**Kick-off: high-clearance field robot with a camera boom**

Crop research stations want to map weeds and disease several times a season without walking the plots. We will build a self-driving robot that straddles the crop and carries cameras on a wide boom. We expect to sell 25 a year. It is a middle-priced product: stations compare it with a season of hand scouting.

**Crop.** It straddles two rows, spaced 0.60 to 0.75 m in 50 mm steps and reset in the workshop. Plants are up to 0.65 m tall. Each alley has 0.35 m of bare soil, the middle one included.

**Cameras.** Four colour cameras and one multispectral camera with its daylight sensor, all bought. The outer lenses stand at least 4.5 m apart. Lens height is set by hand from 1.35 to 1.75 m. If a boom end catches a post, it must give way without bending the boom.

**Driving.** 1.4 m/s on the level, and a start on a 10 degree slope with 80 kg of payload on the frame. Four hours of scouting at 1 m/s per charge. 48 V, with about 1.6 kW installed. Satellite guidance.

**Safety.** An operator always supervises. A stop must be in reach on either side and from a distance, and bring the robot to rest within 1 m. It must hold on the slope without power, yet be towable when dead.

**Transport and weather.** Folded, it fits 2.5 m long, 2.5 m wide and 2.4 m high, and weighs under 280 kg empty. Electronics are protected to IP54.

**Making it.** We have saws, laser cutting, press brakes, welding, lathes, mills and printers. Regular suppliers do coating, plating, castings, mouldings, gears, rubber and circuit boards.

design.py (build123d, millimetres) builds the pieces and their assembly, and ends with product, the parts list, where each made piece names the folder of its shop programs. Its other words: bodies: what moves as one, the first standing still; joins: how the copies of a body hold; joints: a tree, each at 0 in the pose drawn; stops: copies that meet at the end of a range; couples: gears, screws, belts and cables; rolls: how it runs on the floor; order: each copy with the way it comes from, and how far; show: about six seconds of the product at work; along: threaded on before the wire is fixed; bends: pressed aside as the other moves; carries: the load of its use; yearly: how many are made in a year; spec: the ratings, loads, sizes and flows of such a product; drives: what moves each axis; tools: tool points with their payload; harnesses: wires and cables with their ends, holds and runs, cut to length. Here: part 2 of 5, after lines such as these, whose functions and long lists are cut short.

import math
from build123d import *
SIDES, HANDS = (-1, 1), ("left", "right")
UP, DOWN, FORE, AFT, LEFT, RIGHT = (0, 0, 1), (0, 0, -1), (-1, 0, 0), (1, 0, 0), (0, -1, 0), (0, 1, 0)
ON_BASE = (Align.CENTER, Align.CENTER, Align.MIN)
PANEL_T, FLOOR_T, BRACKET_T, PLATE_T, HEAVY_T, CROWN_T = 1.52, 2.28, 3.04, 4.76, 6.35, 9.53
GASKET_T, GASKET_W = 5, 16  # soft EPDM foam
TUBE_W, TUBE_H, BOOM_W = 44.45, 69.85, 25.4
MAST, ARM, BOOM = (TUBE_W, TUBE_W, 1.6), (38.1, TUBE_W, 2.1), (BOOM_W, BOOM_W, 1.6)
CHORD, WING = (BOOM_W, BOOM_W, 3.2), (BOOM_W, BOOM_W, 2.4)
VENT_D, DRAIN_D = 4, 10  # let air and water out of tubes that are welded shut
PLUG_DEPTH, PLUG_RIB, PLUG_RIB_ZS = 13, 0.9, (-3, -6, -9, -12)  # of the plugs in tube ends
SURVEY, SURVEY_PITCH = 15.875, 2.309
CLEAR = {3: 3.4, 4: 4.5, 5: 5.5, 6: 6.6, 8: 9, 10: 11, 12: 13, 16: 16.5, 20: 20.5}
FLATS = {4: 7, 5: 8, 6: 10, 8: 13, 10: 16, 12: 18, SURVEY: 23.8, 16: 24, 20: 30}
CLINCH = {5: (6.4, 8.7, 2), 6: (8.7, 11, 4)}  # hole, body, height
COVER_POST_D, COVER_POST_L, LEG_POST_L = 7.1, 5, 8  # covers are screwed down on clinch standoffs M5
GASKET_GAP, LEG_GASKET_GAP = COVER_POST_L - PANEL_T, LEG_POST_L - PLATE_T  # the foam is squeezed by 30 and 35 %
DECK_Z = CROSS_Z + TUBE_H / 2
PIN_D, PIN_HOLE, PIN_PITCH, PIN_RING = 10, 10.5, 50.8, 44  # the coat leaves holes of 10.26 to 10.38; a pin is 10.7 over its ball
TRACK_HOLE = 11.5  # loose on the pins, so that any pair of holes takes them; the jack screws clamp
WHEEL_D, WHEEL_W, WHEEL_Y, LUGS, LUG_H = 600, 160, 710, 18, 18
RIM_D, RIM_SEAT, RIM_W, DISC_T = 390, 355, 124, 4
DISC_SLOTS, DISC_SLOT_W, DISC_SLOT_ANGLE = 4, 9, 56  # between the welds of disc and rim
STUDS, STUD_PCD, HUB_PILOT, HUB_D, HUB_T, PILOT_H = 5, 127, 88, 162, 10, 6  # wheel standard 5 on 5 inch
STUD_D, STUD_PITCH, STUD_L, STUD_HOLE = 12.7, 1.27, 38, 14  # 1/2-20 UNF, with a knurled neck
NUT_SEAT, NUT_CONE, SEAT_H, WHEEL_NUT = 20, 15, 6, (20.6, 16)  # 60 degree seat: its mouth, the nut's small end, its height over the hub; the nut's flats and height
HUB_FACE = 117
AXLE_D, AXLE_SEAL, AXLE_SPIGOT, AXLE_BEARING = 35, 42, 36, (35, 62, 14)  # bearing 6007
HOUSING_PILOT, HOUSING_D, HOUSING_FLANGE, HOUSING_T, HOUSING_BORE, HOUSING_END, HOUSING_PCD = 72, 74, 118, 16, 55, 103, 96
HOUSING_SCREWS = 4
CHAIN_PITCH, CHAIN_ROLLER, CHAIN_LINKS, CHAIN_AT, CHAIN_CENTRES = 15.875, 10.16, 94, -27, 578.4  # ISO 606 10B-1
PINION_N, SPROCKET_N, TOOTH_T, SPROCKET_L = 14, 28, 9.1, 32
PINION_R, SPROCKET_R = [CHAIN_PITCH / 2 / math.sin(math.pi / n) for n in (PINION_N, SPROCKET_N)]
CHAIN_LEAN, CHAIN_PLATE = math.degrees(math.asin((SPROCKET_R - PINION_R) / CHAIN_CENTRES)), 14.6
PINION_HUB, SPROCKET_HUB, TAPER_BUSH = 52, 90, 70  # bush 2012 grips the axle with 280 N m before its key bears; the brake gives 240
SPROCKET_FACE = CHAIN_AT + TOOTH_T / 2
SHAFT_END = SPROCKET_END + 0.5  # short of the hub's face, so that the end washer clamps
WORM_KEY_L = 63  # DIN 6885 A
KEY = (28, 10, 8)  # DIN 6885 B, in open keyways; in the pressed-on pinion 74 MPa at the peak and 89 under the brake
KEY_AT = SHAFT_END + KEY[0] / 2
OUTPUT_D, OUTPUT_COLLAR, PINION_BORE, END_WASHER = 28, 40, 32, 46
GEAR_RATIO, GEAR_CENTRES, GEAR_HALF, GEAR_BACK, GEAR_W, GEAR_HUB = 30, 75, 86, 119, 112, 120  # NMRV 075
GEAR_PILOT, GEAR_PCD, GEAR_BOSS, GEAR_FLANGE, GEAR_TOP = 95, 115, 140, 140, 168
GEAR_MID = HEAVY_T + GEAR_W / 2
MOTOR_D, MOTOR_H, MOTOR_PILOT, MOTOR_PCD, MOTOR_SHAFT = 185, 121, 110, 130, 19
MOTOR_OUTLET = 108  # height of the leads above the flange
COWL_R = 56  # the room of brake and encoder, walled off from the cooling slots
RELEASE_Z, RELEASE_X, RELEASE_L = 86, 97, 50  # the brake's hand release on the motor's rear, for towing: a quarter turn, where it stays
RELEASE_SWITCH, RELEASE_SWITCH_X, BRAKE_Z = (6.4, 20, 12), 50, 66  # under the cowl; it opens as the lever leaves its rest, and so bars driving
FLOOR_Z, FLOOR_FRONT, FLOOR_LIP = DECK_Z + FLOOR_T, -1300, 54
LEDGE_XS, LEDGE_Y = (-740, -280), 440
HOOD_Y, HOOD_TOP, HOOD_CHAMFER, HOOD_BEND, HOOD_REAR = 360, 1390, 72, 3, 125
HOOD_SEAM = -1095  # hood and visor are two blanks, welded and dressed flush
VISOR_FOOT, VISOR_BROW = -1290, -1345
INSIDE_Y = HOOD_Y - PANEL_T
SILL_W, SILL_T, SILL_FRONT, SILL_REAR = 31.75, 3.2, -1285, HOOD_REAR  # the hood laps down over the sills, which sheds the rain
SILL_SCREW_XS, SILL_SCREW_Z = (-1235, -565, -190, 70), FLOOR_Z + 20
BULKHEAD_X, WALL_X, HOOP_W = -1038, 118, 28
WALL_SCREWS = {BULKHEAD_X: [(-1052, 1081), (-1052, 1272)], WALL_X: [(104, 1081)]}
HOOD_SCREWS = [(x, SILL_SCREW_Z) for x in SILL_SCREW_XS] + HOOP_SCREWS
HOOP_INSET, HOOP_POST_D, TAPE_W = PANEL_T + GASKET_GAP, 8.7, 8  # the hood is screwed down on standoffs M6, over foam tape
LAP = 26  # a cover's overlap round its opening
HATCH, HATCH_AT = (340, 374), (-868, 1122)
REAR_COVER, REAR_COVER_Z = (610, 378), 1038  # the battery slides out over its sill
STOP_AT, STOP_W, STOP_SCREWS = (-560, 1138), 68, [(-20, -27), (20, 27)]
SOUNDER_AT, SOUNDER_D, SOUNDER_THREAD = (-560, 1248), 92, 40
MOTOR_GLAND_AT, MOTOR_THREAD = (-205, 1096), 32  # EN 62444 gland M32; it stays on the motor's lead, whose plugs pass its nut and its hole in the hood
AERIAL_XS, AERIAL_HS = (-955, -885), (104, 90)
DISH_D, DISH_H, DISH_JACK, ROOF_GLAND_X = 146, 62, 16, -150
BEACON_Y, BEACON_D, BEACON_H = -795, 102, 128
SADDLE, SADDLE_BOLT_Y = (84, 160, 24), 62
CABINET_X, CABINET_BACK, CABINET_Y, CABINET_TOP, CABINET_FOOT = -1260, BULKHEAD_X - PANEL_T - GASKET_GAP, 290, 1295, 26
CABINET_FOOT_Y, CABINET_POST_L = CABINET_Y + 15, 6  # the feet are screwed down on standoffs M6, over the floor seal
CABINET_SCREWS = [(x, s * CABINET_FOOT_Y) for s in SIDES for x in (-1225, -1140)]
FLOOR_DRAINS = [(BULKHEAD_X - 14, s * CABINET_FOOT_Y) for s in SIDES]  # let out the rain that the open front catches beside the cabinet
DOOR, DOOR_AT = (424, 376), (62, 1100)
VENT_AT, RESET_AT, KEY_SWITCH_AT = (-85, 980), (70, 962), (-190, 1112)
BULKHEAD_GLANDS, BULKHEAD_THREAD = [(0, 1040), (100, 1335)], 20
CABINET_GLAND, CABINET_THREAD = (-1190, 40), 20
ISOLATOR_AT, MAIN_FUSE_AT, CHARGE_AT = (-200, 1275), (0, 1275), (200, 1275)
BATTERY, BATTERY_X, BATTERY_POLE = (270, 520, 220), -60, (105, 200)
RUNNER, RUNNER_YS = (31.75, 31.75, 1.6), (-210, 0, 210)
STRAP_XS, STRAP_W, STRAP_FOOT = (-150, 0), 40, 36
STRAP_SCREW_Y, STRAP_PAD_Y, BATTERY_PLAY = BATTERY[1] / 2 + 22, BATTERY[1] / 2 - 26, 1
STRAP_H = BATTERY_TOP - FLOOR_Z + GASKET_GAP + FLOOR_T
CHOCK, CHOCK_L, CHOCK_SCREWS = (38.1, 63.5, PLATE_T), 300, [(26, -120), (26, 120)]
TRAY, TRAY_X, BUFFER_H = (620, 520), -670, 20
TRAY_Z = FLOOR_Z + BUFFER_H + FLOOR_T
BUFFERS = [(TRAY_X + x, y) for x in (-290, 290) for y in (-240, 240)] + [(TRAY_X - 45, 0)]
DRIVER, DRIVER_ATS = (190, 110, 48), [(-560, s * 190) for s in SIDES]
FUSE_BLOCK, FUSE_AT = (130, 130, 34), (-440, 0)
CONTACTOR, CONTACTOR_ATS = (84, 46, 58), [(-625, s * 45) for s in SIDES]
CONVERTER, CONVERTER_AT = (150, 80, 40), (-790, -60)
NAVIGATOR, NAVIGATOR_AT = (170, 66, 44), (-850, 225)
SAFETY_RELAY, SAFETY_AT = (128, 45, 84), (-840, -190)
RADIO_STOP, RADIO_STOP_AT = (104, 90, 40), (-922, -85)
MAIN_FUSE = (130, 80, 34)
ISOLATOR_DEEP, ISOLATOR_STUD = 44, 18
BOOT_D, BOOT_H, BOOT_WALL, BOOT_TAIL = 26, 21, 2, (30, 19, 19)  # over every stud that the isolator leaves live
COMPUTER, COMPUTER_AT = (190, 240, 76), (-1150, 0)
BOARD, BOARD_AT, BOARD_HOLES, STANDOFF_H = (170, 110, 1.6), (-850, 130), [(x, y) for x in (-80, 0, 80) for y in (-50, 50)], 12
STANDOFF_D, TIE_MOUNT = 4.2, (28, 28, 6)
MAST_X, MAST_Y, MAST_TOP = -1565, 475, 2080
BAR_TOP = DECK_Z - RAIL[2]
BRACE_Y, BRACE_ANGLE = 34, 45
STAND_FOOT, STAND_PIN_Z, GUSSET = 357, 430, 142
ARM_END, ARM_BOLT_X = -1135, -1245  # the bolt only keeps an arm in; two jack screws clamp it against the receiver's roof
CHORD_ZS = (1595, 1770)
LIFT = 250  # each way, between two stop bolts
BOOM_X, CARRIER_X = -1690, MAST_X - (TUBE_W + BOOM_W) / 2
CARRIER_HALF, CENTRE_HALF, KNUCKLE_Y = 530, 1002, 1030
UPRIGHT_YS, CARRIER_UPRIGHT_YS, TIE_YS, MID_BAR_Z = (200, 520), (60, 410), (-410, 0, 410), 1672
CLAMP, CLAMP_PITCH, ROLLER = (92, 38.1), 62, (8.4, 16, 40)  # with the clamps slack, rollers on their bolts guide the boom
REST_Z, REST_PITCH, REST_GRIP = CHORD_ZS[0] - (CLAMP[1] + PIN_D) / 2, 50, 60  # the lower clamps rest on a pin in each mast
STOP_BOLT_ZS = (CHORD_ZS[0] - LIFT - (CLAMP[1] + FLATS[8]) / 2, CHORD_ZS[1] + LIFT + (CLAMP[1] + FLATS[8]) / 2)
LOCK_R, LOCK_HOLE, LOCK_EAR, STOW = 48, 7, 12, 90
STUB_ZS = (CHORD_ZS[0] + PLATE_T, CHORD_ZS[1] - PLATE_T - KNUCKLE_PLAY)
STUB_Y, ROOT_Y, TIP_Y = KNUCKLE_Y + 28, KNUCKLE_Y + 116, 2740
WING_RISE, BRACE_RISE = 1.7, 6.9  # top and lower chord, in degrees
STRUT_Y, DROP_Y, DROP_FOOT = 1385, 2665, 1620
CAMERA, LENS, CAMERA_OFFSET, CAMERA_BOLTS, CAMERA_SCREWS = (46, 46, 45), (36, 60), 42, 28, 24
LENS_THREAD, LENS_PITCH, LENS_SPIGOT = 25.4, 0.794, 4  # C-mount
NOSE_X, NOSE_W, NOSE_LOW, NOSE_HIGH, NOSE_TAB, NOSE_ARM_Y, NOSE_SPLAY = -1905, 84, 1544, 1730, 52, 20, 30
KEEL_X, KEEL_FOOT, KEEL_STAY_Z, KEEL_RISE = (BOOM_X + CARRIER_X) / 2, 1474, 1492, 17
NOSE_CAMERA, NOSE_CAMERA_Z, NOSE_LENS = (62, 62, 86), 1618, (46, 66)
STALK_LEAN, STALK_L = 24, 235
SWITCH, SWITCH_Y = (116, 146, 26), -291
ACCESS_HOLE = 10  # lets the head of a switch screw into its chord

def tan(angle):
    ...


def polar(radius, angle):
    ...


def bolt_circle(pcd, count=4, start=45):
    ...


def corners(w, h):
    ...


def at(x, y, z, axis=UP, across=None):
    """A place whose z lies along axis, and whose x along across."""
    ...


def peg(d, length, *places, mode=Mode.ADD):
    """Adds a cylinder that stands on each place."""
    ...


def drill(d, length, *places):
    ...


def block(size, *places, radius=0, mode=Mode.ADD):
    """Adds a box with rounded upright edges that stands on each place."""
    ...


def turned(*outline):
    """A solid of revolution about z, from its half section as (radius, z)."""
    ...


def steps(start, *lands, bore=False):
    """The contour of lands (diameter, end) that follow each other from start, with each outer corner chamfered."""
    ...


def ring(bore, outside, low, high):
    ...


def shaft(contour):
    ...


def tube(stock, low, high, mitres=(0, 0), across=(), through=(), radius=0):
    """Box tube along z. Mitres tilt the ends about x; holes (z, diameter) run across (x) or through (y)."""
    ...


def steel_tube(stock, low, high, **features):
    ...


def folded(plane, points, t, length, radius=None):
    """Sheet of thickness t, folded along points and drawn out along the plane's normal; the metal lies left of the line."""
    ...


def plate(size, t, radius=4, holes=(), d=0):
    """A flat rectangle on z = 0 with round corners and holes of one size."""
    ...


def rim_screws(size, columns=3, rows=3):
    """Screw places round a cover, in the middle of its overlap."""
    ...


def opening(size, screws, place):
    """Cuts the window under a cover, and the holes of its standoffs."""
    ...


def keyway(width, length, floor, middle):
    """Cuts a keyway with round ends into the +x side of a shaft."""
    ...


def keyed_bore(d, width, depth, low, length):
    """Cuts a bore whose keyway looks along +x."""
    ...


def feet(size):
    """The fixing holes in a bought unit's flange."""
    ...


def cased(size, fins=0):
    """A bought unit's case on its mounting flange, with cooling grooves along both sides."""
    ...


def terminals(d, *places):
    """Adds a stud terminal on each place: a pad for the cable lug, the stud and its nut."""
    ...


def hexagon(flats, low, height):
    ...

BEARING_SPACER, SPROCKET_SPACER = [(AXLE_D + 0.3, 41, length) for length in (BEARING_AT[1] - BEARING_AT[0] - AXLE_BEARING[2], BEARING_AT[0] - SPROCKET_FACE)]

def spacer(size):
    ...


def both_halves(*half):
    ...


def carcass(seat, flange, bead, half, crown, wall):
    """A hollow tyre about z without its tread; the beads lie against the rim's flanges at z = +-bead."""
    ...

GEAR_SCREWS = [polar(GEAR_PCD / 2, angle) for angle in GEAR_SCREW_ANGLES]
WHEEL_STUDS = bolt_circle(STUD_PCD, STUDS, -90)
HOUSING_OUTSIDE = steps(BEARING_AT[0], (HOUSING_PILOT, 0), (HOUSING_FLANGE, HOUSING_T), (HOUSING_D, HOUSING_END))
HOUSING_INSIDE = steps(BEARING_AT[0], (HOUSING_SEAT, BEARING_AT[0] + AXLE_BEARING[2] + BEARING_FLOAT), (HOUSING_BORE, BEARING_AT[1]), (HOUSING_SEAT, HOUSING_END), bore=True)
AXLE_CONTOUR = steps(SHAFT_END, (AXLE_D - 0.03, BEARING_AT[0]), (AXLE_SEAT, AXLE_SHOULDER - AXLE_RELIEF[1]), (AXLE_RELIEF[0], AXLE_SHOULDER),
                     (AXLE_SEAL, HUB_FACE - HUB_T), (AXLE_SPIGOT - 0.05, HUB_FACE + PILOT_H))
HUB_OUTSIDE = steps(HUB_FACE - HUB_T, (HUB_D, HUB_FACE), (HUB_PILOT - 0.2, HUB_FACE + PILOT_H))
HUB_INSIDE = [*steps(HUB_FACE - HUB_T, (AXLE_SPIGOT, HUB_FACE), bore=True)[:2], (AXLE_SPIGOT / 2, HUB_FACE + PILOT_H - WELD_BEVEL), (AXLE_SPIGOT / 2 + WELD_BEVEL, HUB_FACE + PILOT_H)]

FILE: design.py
OUTPUT_END = GEAR_MID + GEAR_HUB / 2 - 0.5
OUTPUT_CONTOUR = steps(SHAFT_END, (PINION_BORE + 0.04, SPROCKET_FACE), (OUTPUT_COLLAR, GEAR_MID - GEAR_HUB / 2), (OUTPUT_D - 0.03, OUTPUT_END))  # r6 in the pinion's H7
END_THREAD, END_DRILL = 18, 24  # depths of the M8 holes in the shafts' ends


def end_hole(place):
    core = 6.8 / 2
    add(turned((0, 0), (4, 0), (4, END_THREAD), (core, END_THREAD), (core, END_DRILL), (0, END_DRILL + core / tan(59))).moved(place), mode=Mode.SUBTRACT)


def make_axle_housing():
    with BuildPart() as housing:
        add(turned(*HOUSING_OUTSIDE, *HOUSING_INSIDE[::-1]))
        drill(8, HOUSING_T, *bolt_circle(HOUSING_PCD, HOUSING_SCREWS))
    return housing.part


def make_axle():
    with BuildPart() as axle:
        add(shaft(AXLE_CONTOUR))
        keyway(KEY[1], sum(KEY[:2]), AXLE_D / 2 - 5, KEY_AT)
        end_hole(at(0, 0, SHAFT_END))
    return axle.part


def make_hub_flange():
    with BuildPart() as flange:
        add(turned(*HUB_OUTSIDE, *HUB_INSIDE[::-1]))
        drill(STUD_HOLE, HUB_T, *[(x, y, HUB_FACE - HUB_T) for x, y in WHEEL_STUDS])
    return flange.part


def make_hub_cap():
    """Bonded on the pilot, over the axle's weld."""
    with BuildPart() as cap:
        peg(HUB_PILOT - 2, PANEL_T)
    return cap.part


def make_bearing_spacer():
    return spacer(BEARING_SPACER)


def make_sprocket_spacer():
    return spacer(SPROCKET_SPACER)


def make_output_shaft():
    with BuildPart() as output:
        add(shaft(OUTPUT_CONTOUR))
        keyway(KEY[1], sum(KEY[:2]), PINION_BORE / 2 - 5, KEY_AT)
        keyway(8, WORM_KEY_L, OUTPUT_D / 2 - 4, GEAR_MID)
        end_hole(at(0, 0, SHAFT_END))
        end_hole(at(0, 0, OUTPUT_END, DOWN))
    return output.part


def make_end_washer():
    return ring(CLEAR[8], END_WASHER, 0, PLATE_T)


def make_gearbox_spacer():
    """Moves with the gearbox, and covers the leg's slots over all its travel."""
    with BuildPart() as shield:
        block((GEAR_BOSS, GEAR_HALF + GEAR_BOSS / 2, HEAVY_T), (0, (GEAR_BOSS / 2 - GEAR_HALF) / 2), radius=16)
        drill(GEAR_PILOT + 0.3, HEAVY_T)
        drill(CLEAR[8], HEAVY_T, *GEAR_SCREWS)
    return shield.part


def make_sprocket(teeth, bore, hub, key):
    """The teeth are centred on z = 0, the hub points to -z, and a gap and the keyway look along +x."""
    pitch_r, seat = CHAIN_PITCH / 2 / math.sin(math.pi / teeth), CHAIN_ROLLER / 2 + 0.08
    tip, half = pitch_r + 3.5, TOOTH_T / 2
    with BuildPart() as sprocket:
        add(turned((0, half), (tip - 8, half), (tip, half - 2), (tip, 2 - half), (tip - 8, -half), (hub / 2, -half), (hub / 2, half - SPROCKET_L), (0, half - SPROCKET_L)))
        with BuildSketch(mode=Mode.PRIVATE) as gap:
            with BuildLine():
                x, y = polar(seat, 115)
                ThreePointArc((x, y), (-seat, 0), (x, -y))
                Polyline((x, -y), (x + 7, -y - 7 * tan(25)), (x + 7, y + 7 * tan(25)), (x, y))
            make_face()
        with BuildSketch():
            with PolarLocations(pitch_r, teeth):
                add(gap.sketch)
        extrude(amount=half, both=True, mode=Mode.SUBTRACT)
        keyed_bore(bore, key, 3.3, half - SPROCKET_L, SPROCKET_L)
    return sprocket.part


def make_axle_sprocket():
    """With its taper bush, whose seam, slit and two grub screws show on the hub's face."""
    face = TOOTH_T / 2 - SPROCKET_L
    with BuildPart() as sprocket:
        add(make_sprocket(SPROCKET_N, AXLE_D, SPROCKET_HUB, KEY[1]))
        add(ring(TAPER_BUSH, TAPER_BUSH + 1, face, face + 1), mode=Mode.SUBTRACT)
        block((TAPER_BUSH / 2, 2, SPROCKET_L), (1 - TAPER_BUSH / 4, 0, face), mode=Mode.SUBTRACT)
        with Locations(*bolt_circle(TAPER_BUSH, 2, 90)):
            add(hexagon(5, face, 6), mode=Mode.SUBTRACT)
    return sprocket.part


def make_chain():
    """The closed loop round the axle's sprocket at the origin and the pinion above it."""
    small, large, lean = PINION_R, SPROCKET_R, CHAIN_LEAN
    leaves, lands = SPROCKET_N * (90 + lean) / 360, CHAIN_LINKS / 2 - PINION_N * (90 - lean) / 360  # in pitches from the lowest pin
    top = Vector(0, CHAIN_CENTRES)
    low, high = Vector(polar(large, lean)), top + Vector(polar(small, lean))
    pins = []
    for k in range(CHAIN_LINKS // 2 + 1):
        if k < leaves:
            pins.append(Vector(polar(large, 360 * k / SPROCKET_N - 90)))
        elif k < lands:
            pins.append(low + (high - low) * ((k - leaves) / (lands - leaves)))
        else:
            pins.append(top + Vector(polar(small, 90 - 360 * (CHAIN_LINKS / 2 - k) / PINION_N)))
    pins += [Vector(-p.X, p.Y) for p in pins[-2:0:-1]]
    outward = lambda a, b: Vector(b.Y - a.Y, a.X - b.X).normalized()
    with BuildPart() as chain:
        with BuildSketch(Plane.XY.offset(4.83), Plane.XY.offset(-8.23)):  # inner and outer plates as one band
            for s, mode in ((1, Mode.ADD), (-1, Mode.SUBTRACT)):
                with BuildLine():
                    for a, b, c in zip(pins[-1:] + pins, pins, pins[1:] + pins[:1]):
                        ThreePointArc((a + b) / 2 + outward(a, b) * 5.2 * s, b + outward(a, c) * CHAIN_PLATE / 2 * s, (b + c) / 2 + outward(b, c) * 5.2 * s)
                make_face(mode=mode)
        extrude(amount=3.4, dir=UP)
        peg(CHAIN_ROLLER, 10, *[(p.X, p.Y, -5) for p in pins])
    return chain.part


def make_drive_rim():
    """A drop-centre rim; the disc's seating face lies on z = 0."""
    flange, seat, bead, well = RIM_D / 2, RIM_SEAT / 2, RIM_W / 2, RIM_SEAT / 2 - 20
    outside = both_halves((flange, bead + 5), (flange, bead), (seat, bead), (seat, 38), (seat - 17, 28))
    inside = both_halves((flange - 8, bead + 6), (seat - 1, bead + 2.5), (seat - 3, bead - 3), (seat - 3, 40), (well, 30))
    with BuildPart() as rim:
        add(turned(*outside, *inside[::-1]))
        add(turned((HUB_PILOT / 2, 0), (84, 0), (104, 14), (140, 14), (seat - 19, 0), (seat - 19, 6), (142, 18), (103, 18), (83, DISC_T), (HUB_PILOT / 2, DISC_T)))
        peg(NUT_SEAT + 12, SEAT_H, *WHEEL_STUDS)
        with Locations(*[(x, y, SEAT_H) for x, y in WHEEL_STUDS]):
            CounterSinkHole(STUD_D / 2 + 0.75, NUT_SEAT / 2, SEAT_H, counter_sink_angle=60)
        drill(13, 20, *bolt_circle(256, DISC_SLOTS, 0))
        with BuildSketch(mode=Mode.PRIVATE) as slot:
            with BuildLine():
                for width in (0, DISC_SLOT_W):
                    ThreePointArc(polar(well, -DISC_SLOT_ANGLE / 2), (well - width, 0), polar(well, DISC_SLOT_ANGLE / 2))
            make_face()
        with BuildSketch():
            with PolarLocations(0, DISC_SLOTS, 180 / DISC_SLOTS):
                add(slot.sketch)
        extrude(amount=20, mode=Mode.SUBTRACT)
        peg(11, 36, Rot(0, 0, -50) * at(seat - 12, 0, 33, (-0.6, 0, 0.8)))  # valve
    return rim.part


def tread_lug(angle, s):
    """One bar of the chevron, from the crown to the shoulder on side s."""
    crown, half, root = WHEEL_D / 2, WHEEL_W / 2, WHEEL_D / 2 - LUG_H
    section = [(crown - 14, half), (crown - 42, half), (crown - 46, half - 9), (root - 12, 0.6 * half), (root - 4, 0.2 * half), (root - 4, -10),
               (crown, -10), (crown, 0.25 * half), (crown - 4, 0.62 * half)]
    plan = [(-52, -6), (-32, -8), (6, 36), (24, half + 1), (4, half + 1), (-14, 40)]
    with BuildPart() as lug:
        with BuildSketch(Plane.XZ.rotated((0, 0, angle - 20))):
            Polygon(*[(r, s * z) for r, z in section[::s]], align=None)
        revolve(axis=Axis.Z, revolution_arc=40)
        with BuildSketch(Plane.YZ.rotated((0, 0, angle))):
            Polygon(*[(u, s * z) for u, z in plan[::s]], align=None)
        extrude(amount=crown, dir=polar(1, angle), mode=Mode.INTERSECT)
    return lug.part


def make_drive_tyre():
    with BuildPart() as tyre:
        add(carcass(RIM_SEAT / 2, RIM_D / 2, RIM_W / 2, WHEEL_W / 2 - 3, WHEEL_D / 2 - LUG_H, 7))
        add([tread_lug(180 * k / LUGS, SIDES[k % 2]) for k in range(2 * LUGS)])
    return tyre.part


def make_gearbox_case():
    """The output runs along y through the origin; the worm stands behind it, with its flange on top."""
    length, middle, half = GEAR_HALF + GEAR_BACK, (GEAR_BACK - GEAR_HALF) / 2, GEAR_W / 2
    with BuildPart() as case:
        block((length, 2 * GEAR_HALF, GEAR_W), at(middle, -half, 0, RIGHT), radius=7)
        for s in SIDES:
            block((length - 18, 2 * GEAR_HALF - 18, 26), at(middle, s * (half - 26), 0, (0, s, 0)), radius=5, mode=Mode.SUBTRACT)
            block((36, 2 * GEAR_HALF - 18, 6), at(-GEAR_HALF, s * 26, 0, AFT), radius=5, mode=Mode.SUBTRACT)  # ribs of the front face
        peg(GEAR_BOSS, GEAR_W, at(0, -half, 0, RIGHT))
        peg(GEAR_PILOT, GEAR_W + 6, at(0, -half - 3, 0, RIGHT))
        peg(68, 2 * GEAR_HALF, (GEAR_CENTRES, 0, -GEAR_HALF))
        block((7, GEAR_W - 6, 2 * GEAR_HALF), (GEAR_CENTRES + 8, 0, -GEAR_HALF))
        with Locations((GEAR_CENTRES, 0, 0)):
            add(turned((0, GEAR_HALF), (36, GEAR_HALF), (30, GEAR_HALF + 8), (30, GEAR_TOP - 28), (50, GEAR_TOP - 10), (0, GEAR_TOP - 10)))
        block((GEAR_FLANGE, GEAR_FLANGE, 10), (GEAR_CENTRES, 0, GEAR_TOP - 10), radius=14)
        drill(MOTOR_PILOT + 0.05, 4, (GEAR_CENTRES, 0, GEAR_TOP - 4))
        drill(CLEAR[8], 10, *[(GEAR_CENTRES + x, y, GEAR_TOP - 10) for x, y in bolt_circle(MOTOR_PCD)])
        drill(11, 9, *[(x, s * 45, z) for x in (-60, 60) for s in SIDES for z in (-GEAR_HALF, GEAR_HALF - 9)])  # foot holes
        drill(8, 14, *[at(x, s * half, z, (0, -s, 0)) for x, z in bolt_circle(GEAR_PCD, 8) for s in SIDES])
        drill(72, 2, *[at(0, s * (half + 1), 0, (0, s, 0)) for s in SIDES])
        drill(130, 44, at(0, -22, 0, RIGHT))  # oil room
        drill(50.1, GEAR_HUB, at(0, -GEAR_HUB / 2, 0, RIGHT))
        drill(48, 90, (GEAR_CENTRES, 0, -45))
        drill(35.1, GEAR_TOP + 75, (GEAR_CENTRES, 0, -75))
    return case.part


def make_worm_wheel():
    with BuildPart() as wheel:
        add(turned(*both_halves((0, GEAR_HUB / 2), (25, GEAR_HUB / 2), (25, 21.9), (32, 21.9), (32, 10), (46, 10), (46, 15), (61, 15), (56, 8), (54.5, 2))))
        keyed_bore(OUTPUT_D, 8, 3.3, -GEAR_HUB / 2, GEAR_HUB)
    return wheel.part


def make_worm():
    with BuildPart() as worm:
        peg(35, GEAR_TOP + 66, (0, 0, -74.9))
        peg(40, 89.8, (0, 0, -44.9))
        keyed_bore(MOTOR_SHAFT + 0.03, 6, 2.8, GEAR_TOP - 50, 50)
    return worm.part


def make_motor_case():
    """The flange face lies on z = 0; the leads leave toward -x."""
    with BuildPart() as case:
        peg(MOTOR_D, MOTOR_H)
        fillet(case.edges().sort_by(Axis.Z)[-1], 24)
        fillet(case.edges().sort_by(Axis.Z)[0], 6)
        block((26, 5, 8), *[Rot(0, 0, 15 * k) * Pos(MOTOR_D / 2 - 20, 0, MOTOR_H - 7) for k in range(-10, 11)], mode=Mode.SUBTRACT)  # cooling slots
        peg(MOTOR_PILOT, 3, (0, 0, -3))
        peg(24, 30, at(28 - MOTOR_D / 2, 0, MOTOR_OUTLET, FORE))
        peg(20, 20, at(RELEASE_X, 0, RELEASE_Z, FORE))
        drill(10.1, RELEASE_X, at(0, 0, RELEASE_Z, AFT))
        add(turned((0, -3), (12.55, -3), (12.55, 18), (82, 18), (82, 62), (12.55, 62), (12.55, BRAKE_Z), (COWL_R, BRAKE_Z), (COWL_R, MOTOR_H - 3), (0, MOTOR_H - 3)), mode=Mode.SUBTRACT)
        drill(8, 15, *bolt_circle(MOTOR_PCD))
    return case.part


def make_motor_stator():
    with BuildPart() as stator:
        add(ring(105, 164, 22, 58))
        block((20, 12, 36), *[Rot(0, 0, 30 * k) * Pos(62, 0, 22) for k in range(12)], mode=Mode.SUBTRACT)
    return stator.part


def make_motor_rotor():
    with BuildPart() as rotor:
        add(shaft(steps(-46, (MOTOR_SHAFT, -4), (25, 18.1), (32, 26), (104, 54), (32, 61.9), (25, 65.5), (14, 112))))
        keyway(6, 28, MOTOR_SHAFT / 2 - 3.5, -28)
    return rotor.part


def make_motor_brake():
    return turned((7.1, BRAKE_Z), (43.5, BRAKE_Z), (43.5, 72), (36, 72), (36, 78), (43.5, 78), (43.5, 102), (7.1, 102))


def make_brake_release():
    """Its cam lifts the brake's armature; the handle hangs down while the brake works."""
    with BuildPart() as lever:
        peg(10, RELEASE_X - 40, at(43.55, 0, RELEASE_Z, AFT))
        block((16, RELEASE_L + 16, 6), at(RELEASE_X + 0.2, 0, RELEASE_Z - RELEASE_L / 2, AFT), radius=7)
        peg(12, 20, at(RELEASE_X + 0.2, 0, RELEASE_Z - RELEASE_L, AFT))
    return lever.part


def make_release_switch():
    # The lobe on the lever's shaft and the plunger's travel stay inside the bought motor
    with BuildPart() as switch:
        block(RELEASE_SWITCH, (RELEASE_SWITCH_X, 0, BRAKE_Z))
        peg(3, RELEASE_Z - 5 - BRAKE_Z, (RELEASE_SWITCH_X, 0, BRAKE_Z))
    return switch.part


def make_motor_encoder():
    return ring(14.2, 48, 102, 115)


# Body, built where it stands

HATCH_SCREWS, REAR_SCREWS, DOOR_SCREWS = rim_screws(HATCH), rim_screws(REAR_COVER, 5), rim_screws(DOOR)
HATCH_FACE = at(HATCH_AT[0], HOOD_Y, HATCH_AT[1], RIGHT)
REAR_FACE = at(WALL_X, 0, REAR_COVER_Z, AFT)
MAIN_FUSE_FACE = at(WALL_X - PANEL_T, *MAIN_FUSE_AT, FORE)
DOOR_FACE = at(CABINET_X - PANEL_T, *DOOR_AT, FORE, LEFT)
BEHIND = Pos(0, 0, -PANEL_T)


def on_sides(x, z, y=HOOD_Y):
    """A place on each side that looks outward, with its y up."""
    return [at(x, s * y, z, (0, s, 0), (-s, 0, 0)) for s in SIDES]


def around(centres, spots):
    return [(x + a, y + b) for x, y in centres for a, b in spots]


TRAY_SCREWS = (around(DRIVER_ATS, feet(DRIVER)) + around(CONTACTOR_ATS, feet(CONTACTOR)) + around([FUSE_AT], feet(FUSE_BLOCK))
               + around([CONVERTER_AT], feet(CONVERTER)) + around([NAVIGATOR_AT], feet(NAVIGATOR)) + around([SAFETY_AT], feet(SAFETY_RELAY))
               + around([RADIO_STOP_AT], feet(RADIO_STOP)))
COMPUTER_SCREWS = around([COMPUTER_AT], feet(COMPUTER))
STRAP_SCREWS = [(x, s * STRAP_SCREW_Y) for x in STRAP_XS for s in SIDES]
CHOCK_HOLES = [(BATTERY_X + s * (BATTERY[0] / 2 + BATTERY_PLAY + x), y) for s in SIDES for x, y in CHOCK_SCREWS]
FLOOR_NUTS = STRAP_SCREWS + CHOCK_HOLES + BUFFERS


def make_floor():
    with BuildPart() as floor:
        add(folded(Plane.XZ.offset(-LEDGE_Y), [(FLOOR_FRONT, DECK_Z + FLOOR_LIP), (FLOOR_FRONT, DECK_Z), (HOOD_REAR, DECK_Z)], FLOOR_T, 2 * LEDGE_Y))
        with BuildSketch():
            with Locations(((FLOOR_FRONT + HOOD_REAR) / 2, 0)):
                Rectangle(HOOD_REAR - FLOOR_FRONT + 2, 2 * HOOD_Y)
            with Locations((sum(LEDGE_XS) / 2, 0)):
                RectangleRounded(LEDGE_XS[1] - LEDGE_XS[0], 2 * LEDGE_Y, 10)
        extrude(amount=HOOD_TOP, mode=Mode.INTERSECT)
        for d, spots in ((CLINCH[6][0], FLOOR_NUTS), (CLINCH[5][0], COMPUTER_SCREWS), (HOOP_POST_D, CABINET_SCREWS), (DRAIN_D, FLOOR_DRAINS)):
            drill(d, FLOOR_T, *[(x, y, DECK_Z) for x, y in spots])
    return floor.part


def make_sill(side):
    """An angle along z, centred on its length, with its holes in the leg along y."""
    middle = (SILL_FRONT + SILL_REAR) / 2
    with BuildPart() as sill:
        with BuildSketch():
            Polygon((0, 0), (SILL_W, 0), (SILL_W, SILL_T), (SILL_T, SILL_T), (SILL_T, SILL_W), (0, SILL_W), align=None)
        extrude(amount=(SILL_REAR - SILL_FRONT) / 2, both=True)
        drill(CLINCH[6][0], SILL_T, *[at(0, SILL_SCREW_Z - FLOOR_Z, side * (middle - x), AFT) for x in SILL_SCREW_XS])
    return sill.part


def make_left_sill():
    return make_sill(-1)


def make_right_sill():
    return make_sill(1)


def arch(inset, foot):
    """The hood's section as (y, z), set in by inset, from its right foot over the roof to its left one."""
    corner = HOOD_CHAMFER + inset * tan(22.5)
    half = [(HOOD_Y - inset, foot), (HOOD_Y - inset, HOOD_TOP - corner), (HOOD_Y - corner, HOOD_TOP - inset)]
    return half + [(-y, z) for y, z in half[::-1]]


def cross_wall(x):
    """A flat wall across the hood with its rear face at x, notched for the sills."""
    with BuildPart() as wall:
        with BuildSketch(Plane.YZ.offset(x)) as outline:
            Polygon(*arch(HOOP_INSET, FLOOR_Z), align=None)
            fillet(outline.vertices().sort_by(Axis.Y)[2:], HOOD_BEND + PANEL_T)
            with Locations(*[(s * INSIDE_Y, FLOOR_Z) for s in SIDES]):
                Rectangle(2 * SILL_W + 1, 2 * SILL_T + 1, mode=Mode.SUBTRACT)
        extrude(amount=-PANEL_T)
    return wall.part


def hoop(x):
    """The strip round the front of a cross wall, which carries the hood and its seal."""
    with BuildPart() as strip:
        add(folded(Plane.YZ.offset(x - HOOP_W), arch(HOOP_INSET, FLOOR_Z + SILL_T), PANEL_T, HOOP_W - PANEL_T, HOOD_BEND))
        drill(HOOP_POST_D, PANEL_T, *[p * BEHIND for spot in WALL_SCREWS[x] for p in on_sides(*spot, HOOD_Y - HOOP_INSET)])
    return strip.part


def make_front_hoop():
    return hoop(BULKHEAD_X)


def make_rear_hoop():
    return hoop(WALL_X)


def make_hoop_seal():
    """From sill to sill, at its free thickness."""
    return folded(Plane.YZ, arch(PANEL_T + (GASKET_GAP - GASKET_T) / 2, FLOOR_Z + SILL_W), GASKET_T, TAPE_W, HOOD_BEND)


def make_bulkhead():
    with BuildPart() as wall:
        add(cross_wall(BULKHEAD_X))
        drill(BULKHEAD_THREAD + 0.3, PANEL_T, *[at(BULKHEAD_X, y, z, FORE) for y, z in BULKHEAD_GLANDS])
    return wall.part


def make_rear_wall():
    with BuildPart() as wall:
        add(cross_wall(WALL_X))
        opening(REAR_COVER, REAR_SCREWS, REAR_FACE * BEHIND)
        drill(32.3, PANEL_T, *[at(WALL_X, y, z, FORE) for y, z in (ISOLATOR_AT, CHARGE_AT)])
        drill(CLEAR[5], PANEL_T, *[MAIN_FUSE_FACE * BEHIND * Pos(spot) for spot in feet(MAIN_FUSE)])
    return wall.part


def hood_shell(front, rear):
    with BuildPart() as shell:
        add(folded(Plane.YZ.offset(front), arch(0, FLOOR_Z), PANEL_T, rear - front, HOOD_BEND))
        drill(CLEAR[6], PANEL_T, *[p * BEHIND for x, z in HOOD_SCREWS if front < x < rear for p in on_sides(x, z)])
    return shell.part


def make_hood():
    with BuildPart() as hood:
        add(hood_shell(HOOD_SEAM, HOOD_REAR))
        opening(HATCH, HATCH_SCREWS, HATCH_FACE * BEHIND)
        for spot, d in ((STOP_AT, 32), (SOUNDER_AT, SOUNDER_THREAD + 0.3), (MOTOR_GLAND_AT, MOTOR_THREAD + 0.3)):
            drill(d, PANEL_T, *[p * BEHIND for p in on_sides(*spot)])
        drill(CLEAR[4], PANEL_T, *[p * BEHIND * Pos(spot) for p in on_sides(*STOP_AT) for spot in STOP_SCREWS])
        drill(CLEAR[16], PANEL_T, *[at(x, 0, HOOD_TOP, DOWN) for x in (0, *AERIAL_XS)])
        drill(12.3, PANEL_T, at(ROOF_GLAND_X, 0, HOOD_TOP, DOWN))
    return hood.part


def make_visor():
    with BuildPart() as visor:
        add(hood_shell(VISOR_BROW, HOOD_SEAM))
        with BuildSketch(Plane.XZ):
            Polygon((VISOR_BROW, FLOOR_Z), (VISOR_FOOT, FLOOR_Z), (VISOR_BROW, HOOD_TOP - HOOD_CHAMFER - 12), align=None)
        extrude(amount=HOOD_Y, both=True, mode=Mode.SUBTRACT)
    return visor.part


def gasket(size, screws):
    with BuildPart() as frame:
        block((*[side - LAP + GASKET_W for side in size], GASKET_T), radius=6)
        block((*[side - LAP - GASKET_W for side in size], GASKET_T), radius=6, mode=Mode.SUBTRACT)
        drill(COVER_POST_D, GASKET_T, *screws)
    return frame.part


def make_hatch():
    return plate(HATCH, PANEL_T, 6, HATCH_SCREWS, CLEAR[5])


def make_hatch_gasket():
    return gasket(HATCH, HATCH_SCREWS)


def make_rear_cover():
    return plate(REAR_COVER, PANEL_T, 6, REAR_SCREWS, CLEAR[5])


def make_rear_gasket():
    return gasket(REAR_COVER, REAR_SCREWS)


def make_cabinet():
    under = DECK_Z + CABINET_POST_L
    half = [(CABINET_Y + CABINET_FOOT, under + PANEL_T), (CABINET_Y, under + PANEL_T), (CABINET_Y, CABINET_TOP)]
    with BuildPart() as cabinet:
        add(folded(Plane.YZ.offset(CABINET_X), half + [(-y, z) for y, z in half[::-1]], PANEL_T, CABINET_BACK - CABINET_X))
        drill(CLEAR[6], PANEL_T, *[(x, y, under) for x, y in CABINET_SCREWS])
        drill(CABINET_THREAD + 0.3, PANEL_T, at(*CABINET_GLAND, CABINET_TOP, DOWN))
    return cabinet.part


def cabinet_gasket(reach):
    """A U under three edges of the cabinet, open at y = 0."""
    half, high = CABINET_Y + GASKET_W / 2, reach + GASKET_W / 2
    with BuildPart() as seal:
        with BuildSketch():
            Rectangle(2 * half, high, align=(Align.CENTER, Align.MIN))
            Rectangle(2 * (half - GASKET_W), high - GASKET_W, align=(Align.CENTER, Align.MIN), mode=Mode.SUBTRACT)
        extrude(amount=GASKET_T)
    return seal.part


def make_cabinet_seal():
    """Sticks on the bulkhead, under the cabinet's rear edge; y is up from the floor."""
    return cabinet_gasket(CABINET_TOP - FLOOR_Z)


FLOOR_SEAL_X = BULKHEAD_X - PANEL_T - GASKET_T


def make_floor_seal():
    """Sticks on the floor, under the cabinet's front and both its feet; y is forward from the cabinet seal, to which its ends are bonded."""
    return cabinet_gasket(FLOOR_SEAL_X - CABINET_X)


def make_cabinet_front():
    foot = FLOOR_Z + GASKET_GAP
    with BuildPart() as front:
        block((2 * CABINET_Y, CABINET_TOP - foot, PANEL_T), at(CABINET_X, 0, (CABINET_TOP + foot) / 2, FORE), radius=3)
        opening(DOOR, DOOR_SCREWS, DOOR_FACE * BEHIND)
        drill(22.3, PANEL_T, at(CABINET_X, *KEY_SWITCH_AT, FORE))  # IEC 60947-5-1 panel hole
    return front.part


def make_cabinet_door():
    with BuildPart() as door:
        add(plate(DOOR, FLOOR_T, 6, DOOR_SCREWS, CLEAR[5]))
        for (y, z), d in ((VENT_AT, 40.3), (RESET_AT, 22.3)):
            drill(d, FLOOR_T, (DOOR_AT[0] - y, z - DOOR_AT[1]))
    return door.part


def make_door_gasket():
    return gasket(DOOR, DOOR_SCREWS)


def make_tray():
    under = TRAY_Z - FLOOR_T
    with BuildPart() as tray:
        block((*TRAY, FLOOR_T), (TRAY_X, 0, under), radius=10)
        for d, spots in ((CLEAR[6], BUFFERS), (CLINCH[5][0], TRAY_SCREWS), (STANDOFF_D, around([BOARD_AT], BOARD_HOLES))):
            drill(d, FLOOR_T, *[(x, y, under) for x, y in spots])
    return tray.part


def make_battery_strap():
    side = BATTERY[1] / 2 + FLOOR_T + BATTERY_PLAY
    half = [(BATTERY[1] / 2 + STRAP_FOOT, FLOOR_T), (side, FLOOR_T), (side, STRAP_H)]
    with BuildPart() as strap:
        add(folded(Plane.YZ.offset(-STRAP_W / 2), half + [(-y, z) for y, z in half[::-1]], FLOOR_T, STRAP_W))
        drill(CLEAR[6], FLOOR_T, *[(0, s * STRAP_SCREW_Y) for s in SIDES])
    return strap.part


def make_strap_pad():
    return plate((STRAP_W, STRAP_W), GASKET_T)


def make_battery_chock():
    """An angle along z; the battery lies against its leg along y."""
    foot, high, t = CHOCK
    with BuildPart() as chock:
        with BuildSketch():
            Polygon((0, 0), (foot, 0), (foot, t), (t, t), (t, high), (0, high), align=None)
        extrude(amount=CHOCK_L / 2, both=True)
        drill(CLEAR[6], t, *[at(x, 0, z, RIGHT) for x, z in CHOCK_SCREWS])
    return chock.part


def make_battery_runner():
    return tube(RUNNER, BATTERY_X - BATTERY[0] / 2, BATTERY_X + BATTERY[0] / 2)


def make_tie_mount():
    """The cable runs along x over the bridge."""
    with BuildPart() as mount:
        block((*TIE_MOUNT[:2], 2), radius=2)
        block((12, 6, TIE_MOUNT[2]))
        block((6, 6, 2.4), (0, 0, 2), mode=Mode.SUBTRACT)
    return mount.part


def make_control_board():
    return plate(BOARD[:2], BOARD[2], 0, BOARD_HOLES, 3.2)


U_BOLT_X = TUBE_W / 2 + 6


def make_antenna_saddle():
    with BuildPart() as saddle:
        add(plate(SADDLE[:2], SADDLE[2], 10, corners(2 * U_BOLT_X, 2 * SADDLE_BOLT_Y), 7))
        drill(17, SADDLE[2])
        add(hexagon(FLATS[SURVEY] + 0.6, 0, 12), mode=Mode.SUBTRACT)  # holds the antenna bolt's head
    return saddle.part


def make_u_bolt():
    """Square U-bolt M6; the tube lies on z = 0."""
    top = TUBE_H + SADDLE[2] + 12
    with BuildPart() as bolt:
        with BuildLine(Plane.XZ):
            FilletPolyline((-U_BOLT_X, top), (-U_BOLT_X, -3), (U_BOLT_X, -3), (U_BOLT_X, top), radius=6)
        with BuildSketch(Plane((-U_BOLT_X, 0, top))):
            Circle(3)
        sweep()
    return bolt.part


# Bought electrics. Panel parts have the panel's outer face on z = 0; the flat gasket that each comes with is drawn as part of it

def make_battery():
    with BuildPart() as battery:
        block(BATTERY, radius=10)
        fillet(battery.edges().group_by(Axis.Z)[-1], 4)
        terminals(8, *[(BATTERY_POLE[0], s * BATTERY_POLE[1], BATTERY[2]) for s in SIDES])
        grip = (BATTERY[0] / 2, 0, BATTERY[2] / 2)
        block((70, 150, 16), grip, radius=16)
        block((25, 120, 16), Pos(grip) * Pos(12.5, 0, 0), radius=6, mode=Mode.SUBTRACT)
    return battery.part


DRIVER_PHASES, DRIVER_PLUS, DRIVER_MINUS = (62, 0), (-62, 0), (10, 0)
FUSE_STUDS = {"plus": (36, -22), "minus": (36, 22), "left plus": (-36, -45), "right plus": (-36, 45), "left minus": (0, -52), "right minus": (0, 52)}
MAIN_STUDS, CHARGE_TERMINAL = {"battery plus": (-34, 20), "minus": (0, 20), "battery minus": (34, 20), "plus": (-34, -20)}, (28, -20)
SAFETY_SOCKETS = {"J12": (-30, 0), "J13": (30, 0)}
CONTACTOR_STUD = 14


def make_motor_driver():
    with BuildPart() as driver:
        add(cased(DRIVER, 15))
        terminals(6, *[(x, y, DRIVER[2]) for x, y in (DRIVER_PLUS, DRIVER_MINUS)])
        block((12, 28, 10), (*DRIVER_PHASES, DRIVER[2]))  # Powerpole 45 socket of the three phases, with a retaining clip
        block((12, 20, 4), *[(-28, s * 24, DRIVER[2]) for s in SIDES])  # sockets of bus and encoder
    return driver.part


def make_fuse_block():
    with BuildPart() as fuses:
        add(cased(FUSE_BLOCK))
        terminals(6, *[(x, y, FUSE_BLOCK[2]) for x, y in FUSE_STUDS.values()])
        block((12, 20, 8), (-36, 0, FUSE_BLOCK[2]))  # screw terminal of the converter
    return fuses.part


def make_main_fuse():
    with BuildPart() as holder:
        add(cased(MAIN_FUSE))
        terminals(8, *[(x, y, MAIN_FUSE[2]) for x, y in MAIN_STUDS.values()])
        block((20, 12, 8), (*CHARGE_TERMINAL, MAIN_FUSE[2]))
    return holder.part


def make_safety_relay():
    with BuildPart() as relay:
        add(cased(SAFETY_RELAY))
        block((12, 38, 4), *[(x, y, SAFETY_RELAY[2]) for x, y in SAFETY_SOCKETS.values()])
    return relay.part

RADIO_SOCKET, RADIO_JACK = (-10, 26), (20, -10)


def make_radio_stop():
    with BuildPart() as radio:
        add(cased(RADIO_STOP))
        block((44, 12, 4), (*RADIO_SOCKET, RADIO_STOP[2]))
        peg(6.3, 8, (*RADIO_JACK, RADIO_STOP[2]))
    return radio.part


def make_terminal_boot():
    """Pushed over an M8 stud, whose nut and tip it grips; the lead leaves along +x under its tail."""
    length, width, high = BOOT_TAIL
    with BuildPart() as boot:
        block(BOOT_TAIL, (length / 2, 0, 0))
        fillet(boot.edges().filter_by(Axis.X).group_by(Axis.Z)[-1], 6)
        add(turned((0, 0), (BOOT_D / 2, 0), (BOOT_D / 2, high), (BOOT_D / 2 - BOOT_WALL, BOOT_H), (0, BOOT_H)))
        for d, depth in ((BOOT_D - 2 * BOOT_WALL, 6), (14.6, 12), (7.8, 15)):
            drill(d, depth)
        block((length, width - 2 * BOOT_WALL, high - BOOT_WALL - 1), (length / 2 + 6, 0, 0), mode=Mode.SUBTRACT)
    return boot.part


def make_contactor():
    with BuildPart() as contactor:
        add(cased(CONTACTOR))
        terminals(6, *[(s * CONTACTOR_STUD, 0, CONTACTOR[2]) for s in SIDES])
    return contactor.part


def make_converter():
    with BuildPart() as converter:
        add(cased(CONVERTER, 11))
        block((12, 20, 8), *[(s * 44, 0, CONVERTER[2]) for s in SIDES])
    return converter.part


NAVIGATOR_JACKS, NAVIGATOR_BUS = [(x, 14) for x in (-28, 11, 50)], (-56, 18)


def make_navigator():
    with BuildPart() as navigator:
        add(cased(NAVIGATOR))
        peg(6.3, 8, *[(x, y, NAVIGATOR[2]) for x, y in NAVIGATOR_JACKS])
        block((12, 12, 4), (*NAVIGATOR_BUS, NAVIGATOR[2]))
    return navigator.part


COMPUTER_SOCKETS = {"network": (-40, 56), "boom": (-40, 24), "supply": (30, -40)}


def make_computer():
    with BuildPart() as computer:
        add(cased(COMPUTER, 15))
        block((18, 22, 4), *[(x, y, COMPUTER[2]) for x, y in COMPUTER_SOCKETS.values()])
    return computer.part


def make_isolator():
    with BuildPart() as switch:
        block((68, 68, ISOLATOR_DEEP), at(0, 0, -PANEL_T, DOWN), radius=10)
        peg(32, 14, (0, 0, -PANEL_T))
        block((28, 10, 22), (0, 0, 12), radius=4)
        terminals(8, *[at(s * ISOLATOR_STUD, 0, -PANEL_T - ISOLATOR_DEEP, DOWN) for s in SIDES])
    return switch.part


def panel_part(head, high, thread, deep, edge):
    with BuildPart() as part:
        peg(head, high)
        fillet(part.edges().sort_by(Axis.Z)[-1], edge)
        peg(thread, deep, (0, 0, -deep))
    return part.part


def make_charge_socket():
    return panel_part(44, 16, 32, 30, 3)


def make_reset_button():
    with BuildPart() as button:
        add(panel_part(29, 6, 22, 36, 2))
        peg(19, 9)
    return button.part


def make_key_switch():
    with BuildPart() as switch:
        add(panel_part(28, 8, 22, 36, 2))
        block((2, 9, 5), (0, 0, 3), mode=Mode.SUBTRACT)
    return switch.part


def make_vent():
    with BuildPart() as vent:
        add(panel_part(58, 10, 40, 10, 3))
        add(ring(30, 44, 6, 10), mode=Mode.SUBTRACT)
    return vent.part


def make_sounder():
    with BuildPart() as sounder:
        add(panel_part(SOUNDER_D, 14, SOUNDER_THREAD, 28, 8))
        for d in (20, 38, 56):
            add(ring(d, d + 8, 12, 14), mode=Mode.SUBTRACT)
    return sounder.part


def make_stop_base():
    with BuildPart() as base:
        block((STOP_W, STOP_W, 27), radius=6)
        drill(28, 6)  # the terminals lie in this well
        drill(4, 10, *STOP_SCREWS)
    return base.part


def make_stop_lid():
    with BuildPart() as lid:
        block((STOP_W, STOP_W, 26), (0, 0, 27), radius=6)
        fillet(lid.edges().group_by(Axis.Z)[-1], 3)
    return lid.part


def make_stop_head():
    with BuildPart() as head:
        peg(40, 19, (0, 0, 73))
        fillet(head.edges().sort_by(Axis.Z)[-1], 7)
        peg(29, 20, (0, 0, 53))
    return head.part


def make_aerial(height):
    with BuildPart() as aerial:
        Cone(19, 13, height, align=ON_BASE)
        fillet(aerial.edges().sort_by(Axis.Z)[-1], 4)
        peg(16, 16, (0, 0, -16))
    return aerial.part


def make_satellite_antenna():
    """The coaxial jack looks along +x."""
    r = DISH_D / 2
    with BuildPart() as antenna:
        with BuildSketch(Plane.XZ):
            with BuildLine():
                Polyline((0, DISH_H), (0, 0), (24, 0), (24, 22), (r - 14, 38), (r, 40), (r, 46), (r - 10, 48))
                TangentArc((0, DISH_H), (r - 10, 48), tangent=(1, 0))
            make_face()
        revolve(axis=Axis.Z)
        peg(9, 32, at(0, 0, DISH_JACK, AFT))
        drill(SURVEY, 24)
    return antenna.part


BEACON_OUTLET = (0, 20, 19)


def make_beacon_base():
    with BuildPart() as base:
        add(turned((0, 0), (21, 0), (21, 6), (15, 10), (15, 28), (38, 38), (BEACON_D / 2, 54), (BEACON_D / 2, 70), (0, 70)))
        peg(9, BEACON_OUTLET[1], at(0, 0, BEACON_OUTLET[2], RIGHT))
        drill(10, 26)
    return base.part


def make_beacon_lens():
    with BuildPart() as lens:
        peg(BEACON_D - 3, BEACON_H - 70, (0, 0, 70))
        fillet(lens.edges().sort_by(Axis.Z)[-1], 42)
    return lens.part


def camera(size):
    """The lens mount is the origin; the camera is screwed on by its +x face, and plugged from above."""
    with BuildPart() as body:
        block(size, radius=4)
        peg(12, 6, (0, 0, size[2]))
        drill(LENS_THREAD, LENS_SPIGOT + 2)
        drill(4, 9, *[at(size[0] / 2, s * CAMERA_SCREWS / 2, size[2] / 2, FORE) for s in SIDES])
    return body.part


def lens_barrel(size):
    r, length = size[0] / 2, size[1]
    return turned((0, LENS_SPIGOT), (LENS_THREAD / 2, LENS_SPIGOT), (LENS_THREAD / 2, 0), (r - 4, 0), (r - 4, -5), (r - 1, -7), (r - 1, -0.45 * length),
                  (r - 2, -0.47 * length), (r, -0.52 * length), (r, -length), (r - 3, -length), (r - 4, 3 - length), (0, 1 - length))


def make_wing_camera():
    return camera(CAMERA)


def make_wing_lens():
    return lens_barrel(LENS)


SENSOR_SOCKET = Pos(0, 20, NOSE_CAMERA[2])


def make_nose_camera():
    with BuildPart() as body:
        add(camera(NOSE_CAMERA))
        peg(8, 6, SENSOR_SOCKET)
    return body.part


def make_nose_lens():
    return lens_barrel(NOSE_LENS)


def make_daylight_sensor():
    return turned((0, -16), (4, -16), (4, 0), (9, 0), (9, 26), (3, 34), (3, STALK_L - 70), (7, STALK_L - 50), (7, STALK_L - 22), (10, STALK_L - 20), (10, STALK_L - 4), (6, STALK_L), (0, STALK_L))


SWITCH_BOLTS = [(s * (CARRIER_X - BOOM_X) / 2, s * 60) for s in SIDES]
SWITCH_PORTS = [(-10, 22 * k) for k in range(-2, 3)] + [(14, 0), (14, 22)]  # five cameras, supply and uplink


def make_network_switch():
    with BuildPart() as switch:
        add(plate(SWITCH[:2], SWITCH[2], 6, SWITCH_BOLTS, CLEAR[5]))
        peg(12, 6, *[(x, y, SWITCH[2]) for x, y in SWITCH_PORTS])
    return switch.part


# Masts

def make_mast():
    rests = [(REST_Z + z, PIN_HOLE) for z in range(REST_PITCH - LIFT, LIFT + 1, REST_PITCH)]
    return steel_tube(MAST, BAR_TOP, MAST_TOP, across=[(z, CLEAR[8]) for z in STOP_BOLT_ZS] + rests)


def make_mast_bar():
    """Masts and braces drain into it, and it drains under the masts."""
    with BuildPart() as bar:
        add(steel_tube(MAST, -MAST_Y - TUBE_W / 2, MAST_Y + TUBE_W / 2, through=[(s * MAST_Y, DRAIN_D) for s in SIDES]))
        drill(DRAIN_D, MAST[2], *[at(0, TUBE_W / 2, s * BRACE_Y, LEFT) for s in SIDES])
    return bar.part


def make_mast_brace():
    length = (MAST_Y - TUBE_W / 2 - BRACE_Y) / polar(1, BRACE_ANGLE)[0]
    return steel_tube(MAST, 0, length, mitres=(BRACE_ANGLE - 90, BRACE_ANGLE))


def make_stand_tube():
    return steel_tube(MAST, STAND_FOOT, BAR_TOP - TUBE_W, through=[(STAND_PIN_Z, PIN_HOLE)])


def make_mast_arm():
    return steel_tube(ARM, MAST_X + TUBE_W / 2, ARM_END, across=[(ARM_BOLT_X, TRACK_HOLE)])


def make_gusset():
    with BuildPart() as gusset:
        with BuildSketch():
            Polygon((0, -8), (0, -GUSSET), (8, -GUSSET), (GUSSET, -8), (GUSSET, 0), (8, 0), align=None)
        extrude(amount=BRACKET_T / 2, both=True)
    return gusset.part


def make_tube_plug(stock):
    # The ribs are larger when free; they are drawn at the size of the tube
    w, h = [side - 2 * stock[2] for side in stock[:2]]
    with BuildPart() as plug:
        block((*stock[:2], 4), radius=3.3)
        block((w - 2.4, h - 2.4, PLUG_DEPTH), (0, 0, -PLUG_DEPTH), radius=1)
        block((w, h, PLUG_RIB), *[(0, 0, z) for z in PLUG_RIB_ZS], radius=2)
        block((w - 5.6, h - 5.6, PLUG_DEPTH), (0, 0, -PLUG_DEPTH), mode=Mode.SUBTRACT)
    return plug.part


# Boom

def sloping(stock, run, rise, **features):
    """A boom tube that rises by an angle between two upright faces."""
    return tube(stock, 0, run / polar(1, rise)[0], mitres=(rise, rise), **features)


WING_Y = ROOT_Y + BOOM_W / 2


def top_chord_z(y):
    return STUB_ZS[1] + (y - WING_Y) * tan(WING_RISE)


def lower_chord_z(y):
    return STUB_ZS[0] + (y - WING_Y) * tan(BRACE_RISE)


CAMERA_MOUNTS = [(STRUT_Y, lower_chord_z(STRUT_Y)), (DROP_Y, DROP_FOOT + 16)]  # the lower bolt of each
CLAMP_BOLT_YS = [s * MAST_Y + k * CLAMP_PITCH / 2 for s in SIDES for k in SIDES]


def make_top_chord():
    return tube(CHORD, -CENTRE_HALF, CENTRE_HALF, through=[(s * (KNUCKLE_Y - LOCK_R), CLEAR[6]) for s in SIDES])


def switch_chord(stock, half, bolt, across=()):
    with BuildPart() as chord:
        add(tube(stock, -half, half, across=across, through=[(SWITCH_Y + bolt[1], CLEAR[5])]))
        drill(ACCESS_HOLE, stock[2], at(0, -BOOM_W / 2, SWITCH_Y + bolt[1], RIGHT))
    return chord.part


def make_bottom_chord():
    return switch_chord(CHORD, CENTRE_HALF, SWITCH_BOLTS[0])


def make_carrier_chord():
    return switch_chord(WING, CARRIER_HALF, SWITCH_BOLTS[1], [(y, CLEAR[8]) for y in CLAMP_BOLT_YS])


def make_boom_upright():
    return tube(BOOM, CHORD_ZS[0] + BOOM_W / 2, CHORD_ZS[1] - BOOM_W / 2, through=[(CHORD_ZS[0] + BOOM_W / 2 + 5, VENT_D)])


def make_boom_tie():
    return tube(BOOM, BOOM_X + BOOM_W / 2, CARRIER_X - BOOM_W / 2, across=[(KEEL_X, VENT_D)])


def make_mid_bar():
    half = (UPRIGHT_YS[1] - UPRIGHT_YS[0] - BOOM_W) / 2
    return tube(BOOM, -half, half, through=[(0, VENT_D)])


def make_keel_post():
    return tube(BOOM, KEEL_FOOT, CHORD_ZS[0] - BOOM_W / 2)


def make_keel_stay():
    return sloping(BOOM, KEEL_X - BOOM_W / 2 - NOSE_X, KEEL_RISE, through=[(30, VENT_D)])


def make_nose_arm():
    return sloping(BOOM, BOOM_X - BOOM_W / 2 - NOSE_X, NOSE_SPLAY, across=[(30, VENT_D)])


STALK_SEAT = Pos(NOSE_X - BRACKET_T, 0, NOSE_HIGH) * Rot(0, STALK_LEAN, 0) * Pos(NOSE_TAB - 16, 0, 0)
NOSE_SCREWS = [at(NOSE_X, s * CAMERA_SCREWS / 2, NOSE_CAMERA_Z + NOSE_CAMERA[2] / 2, AFT) for s in SIDES]
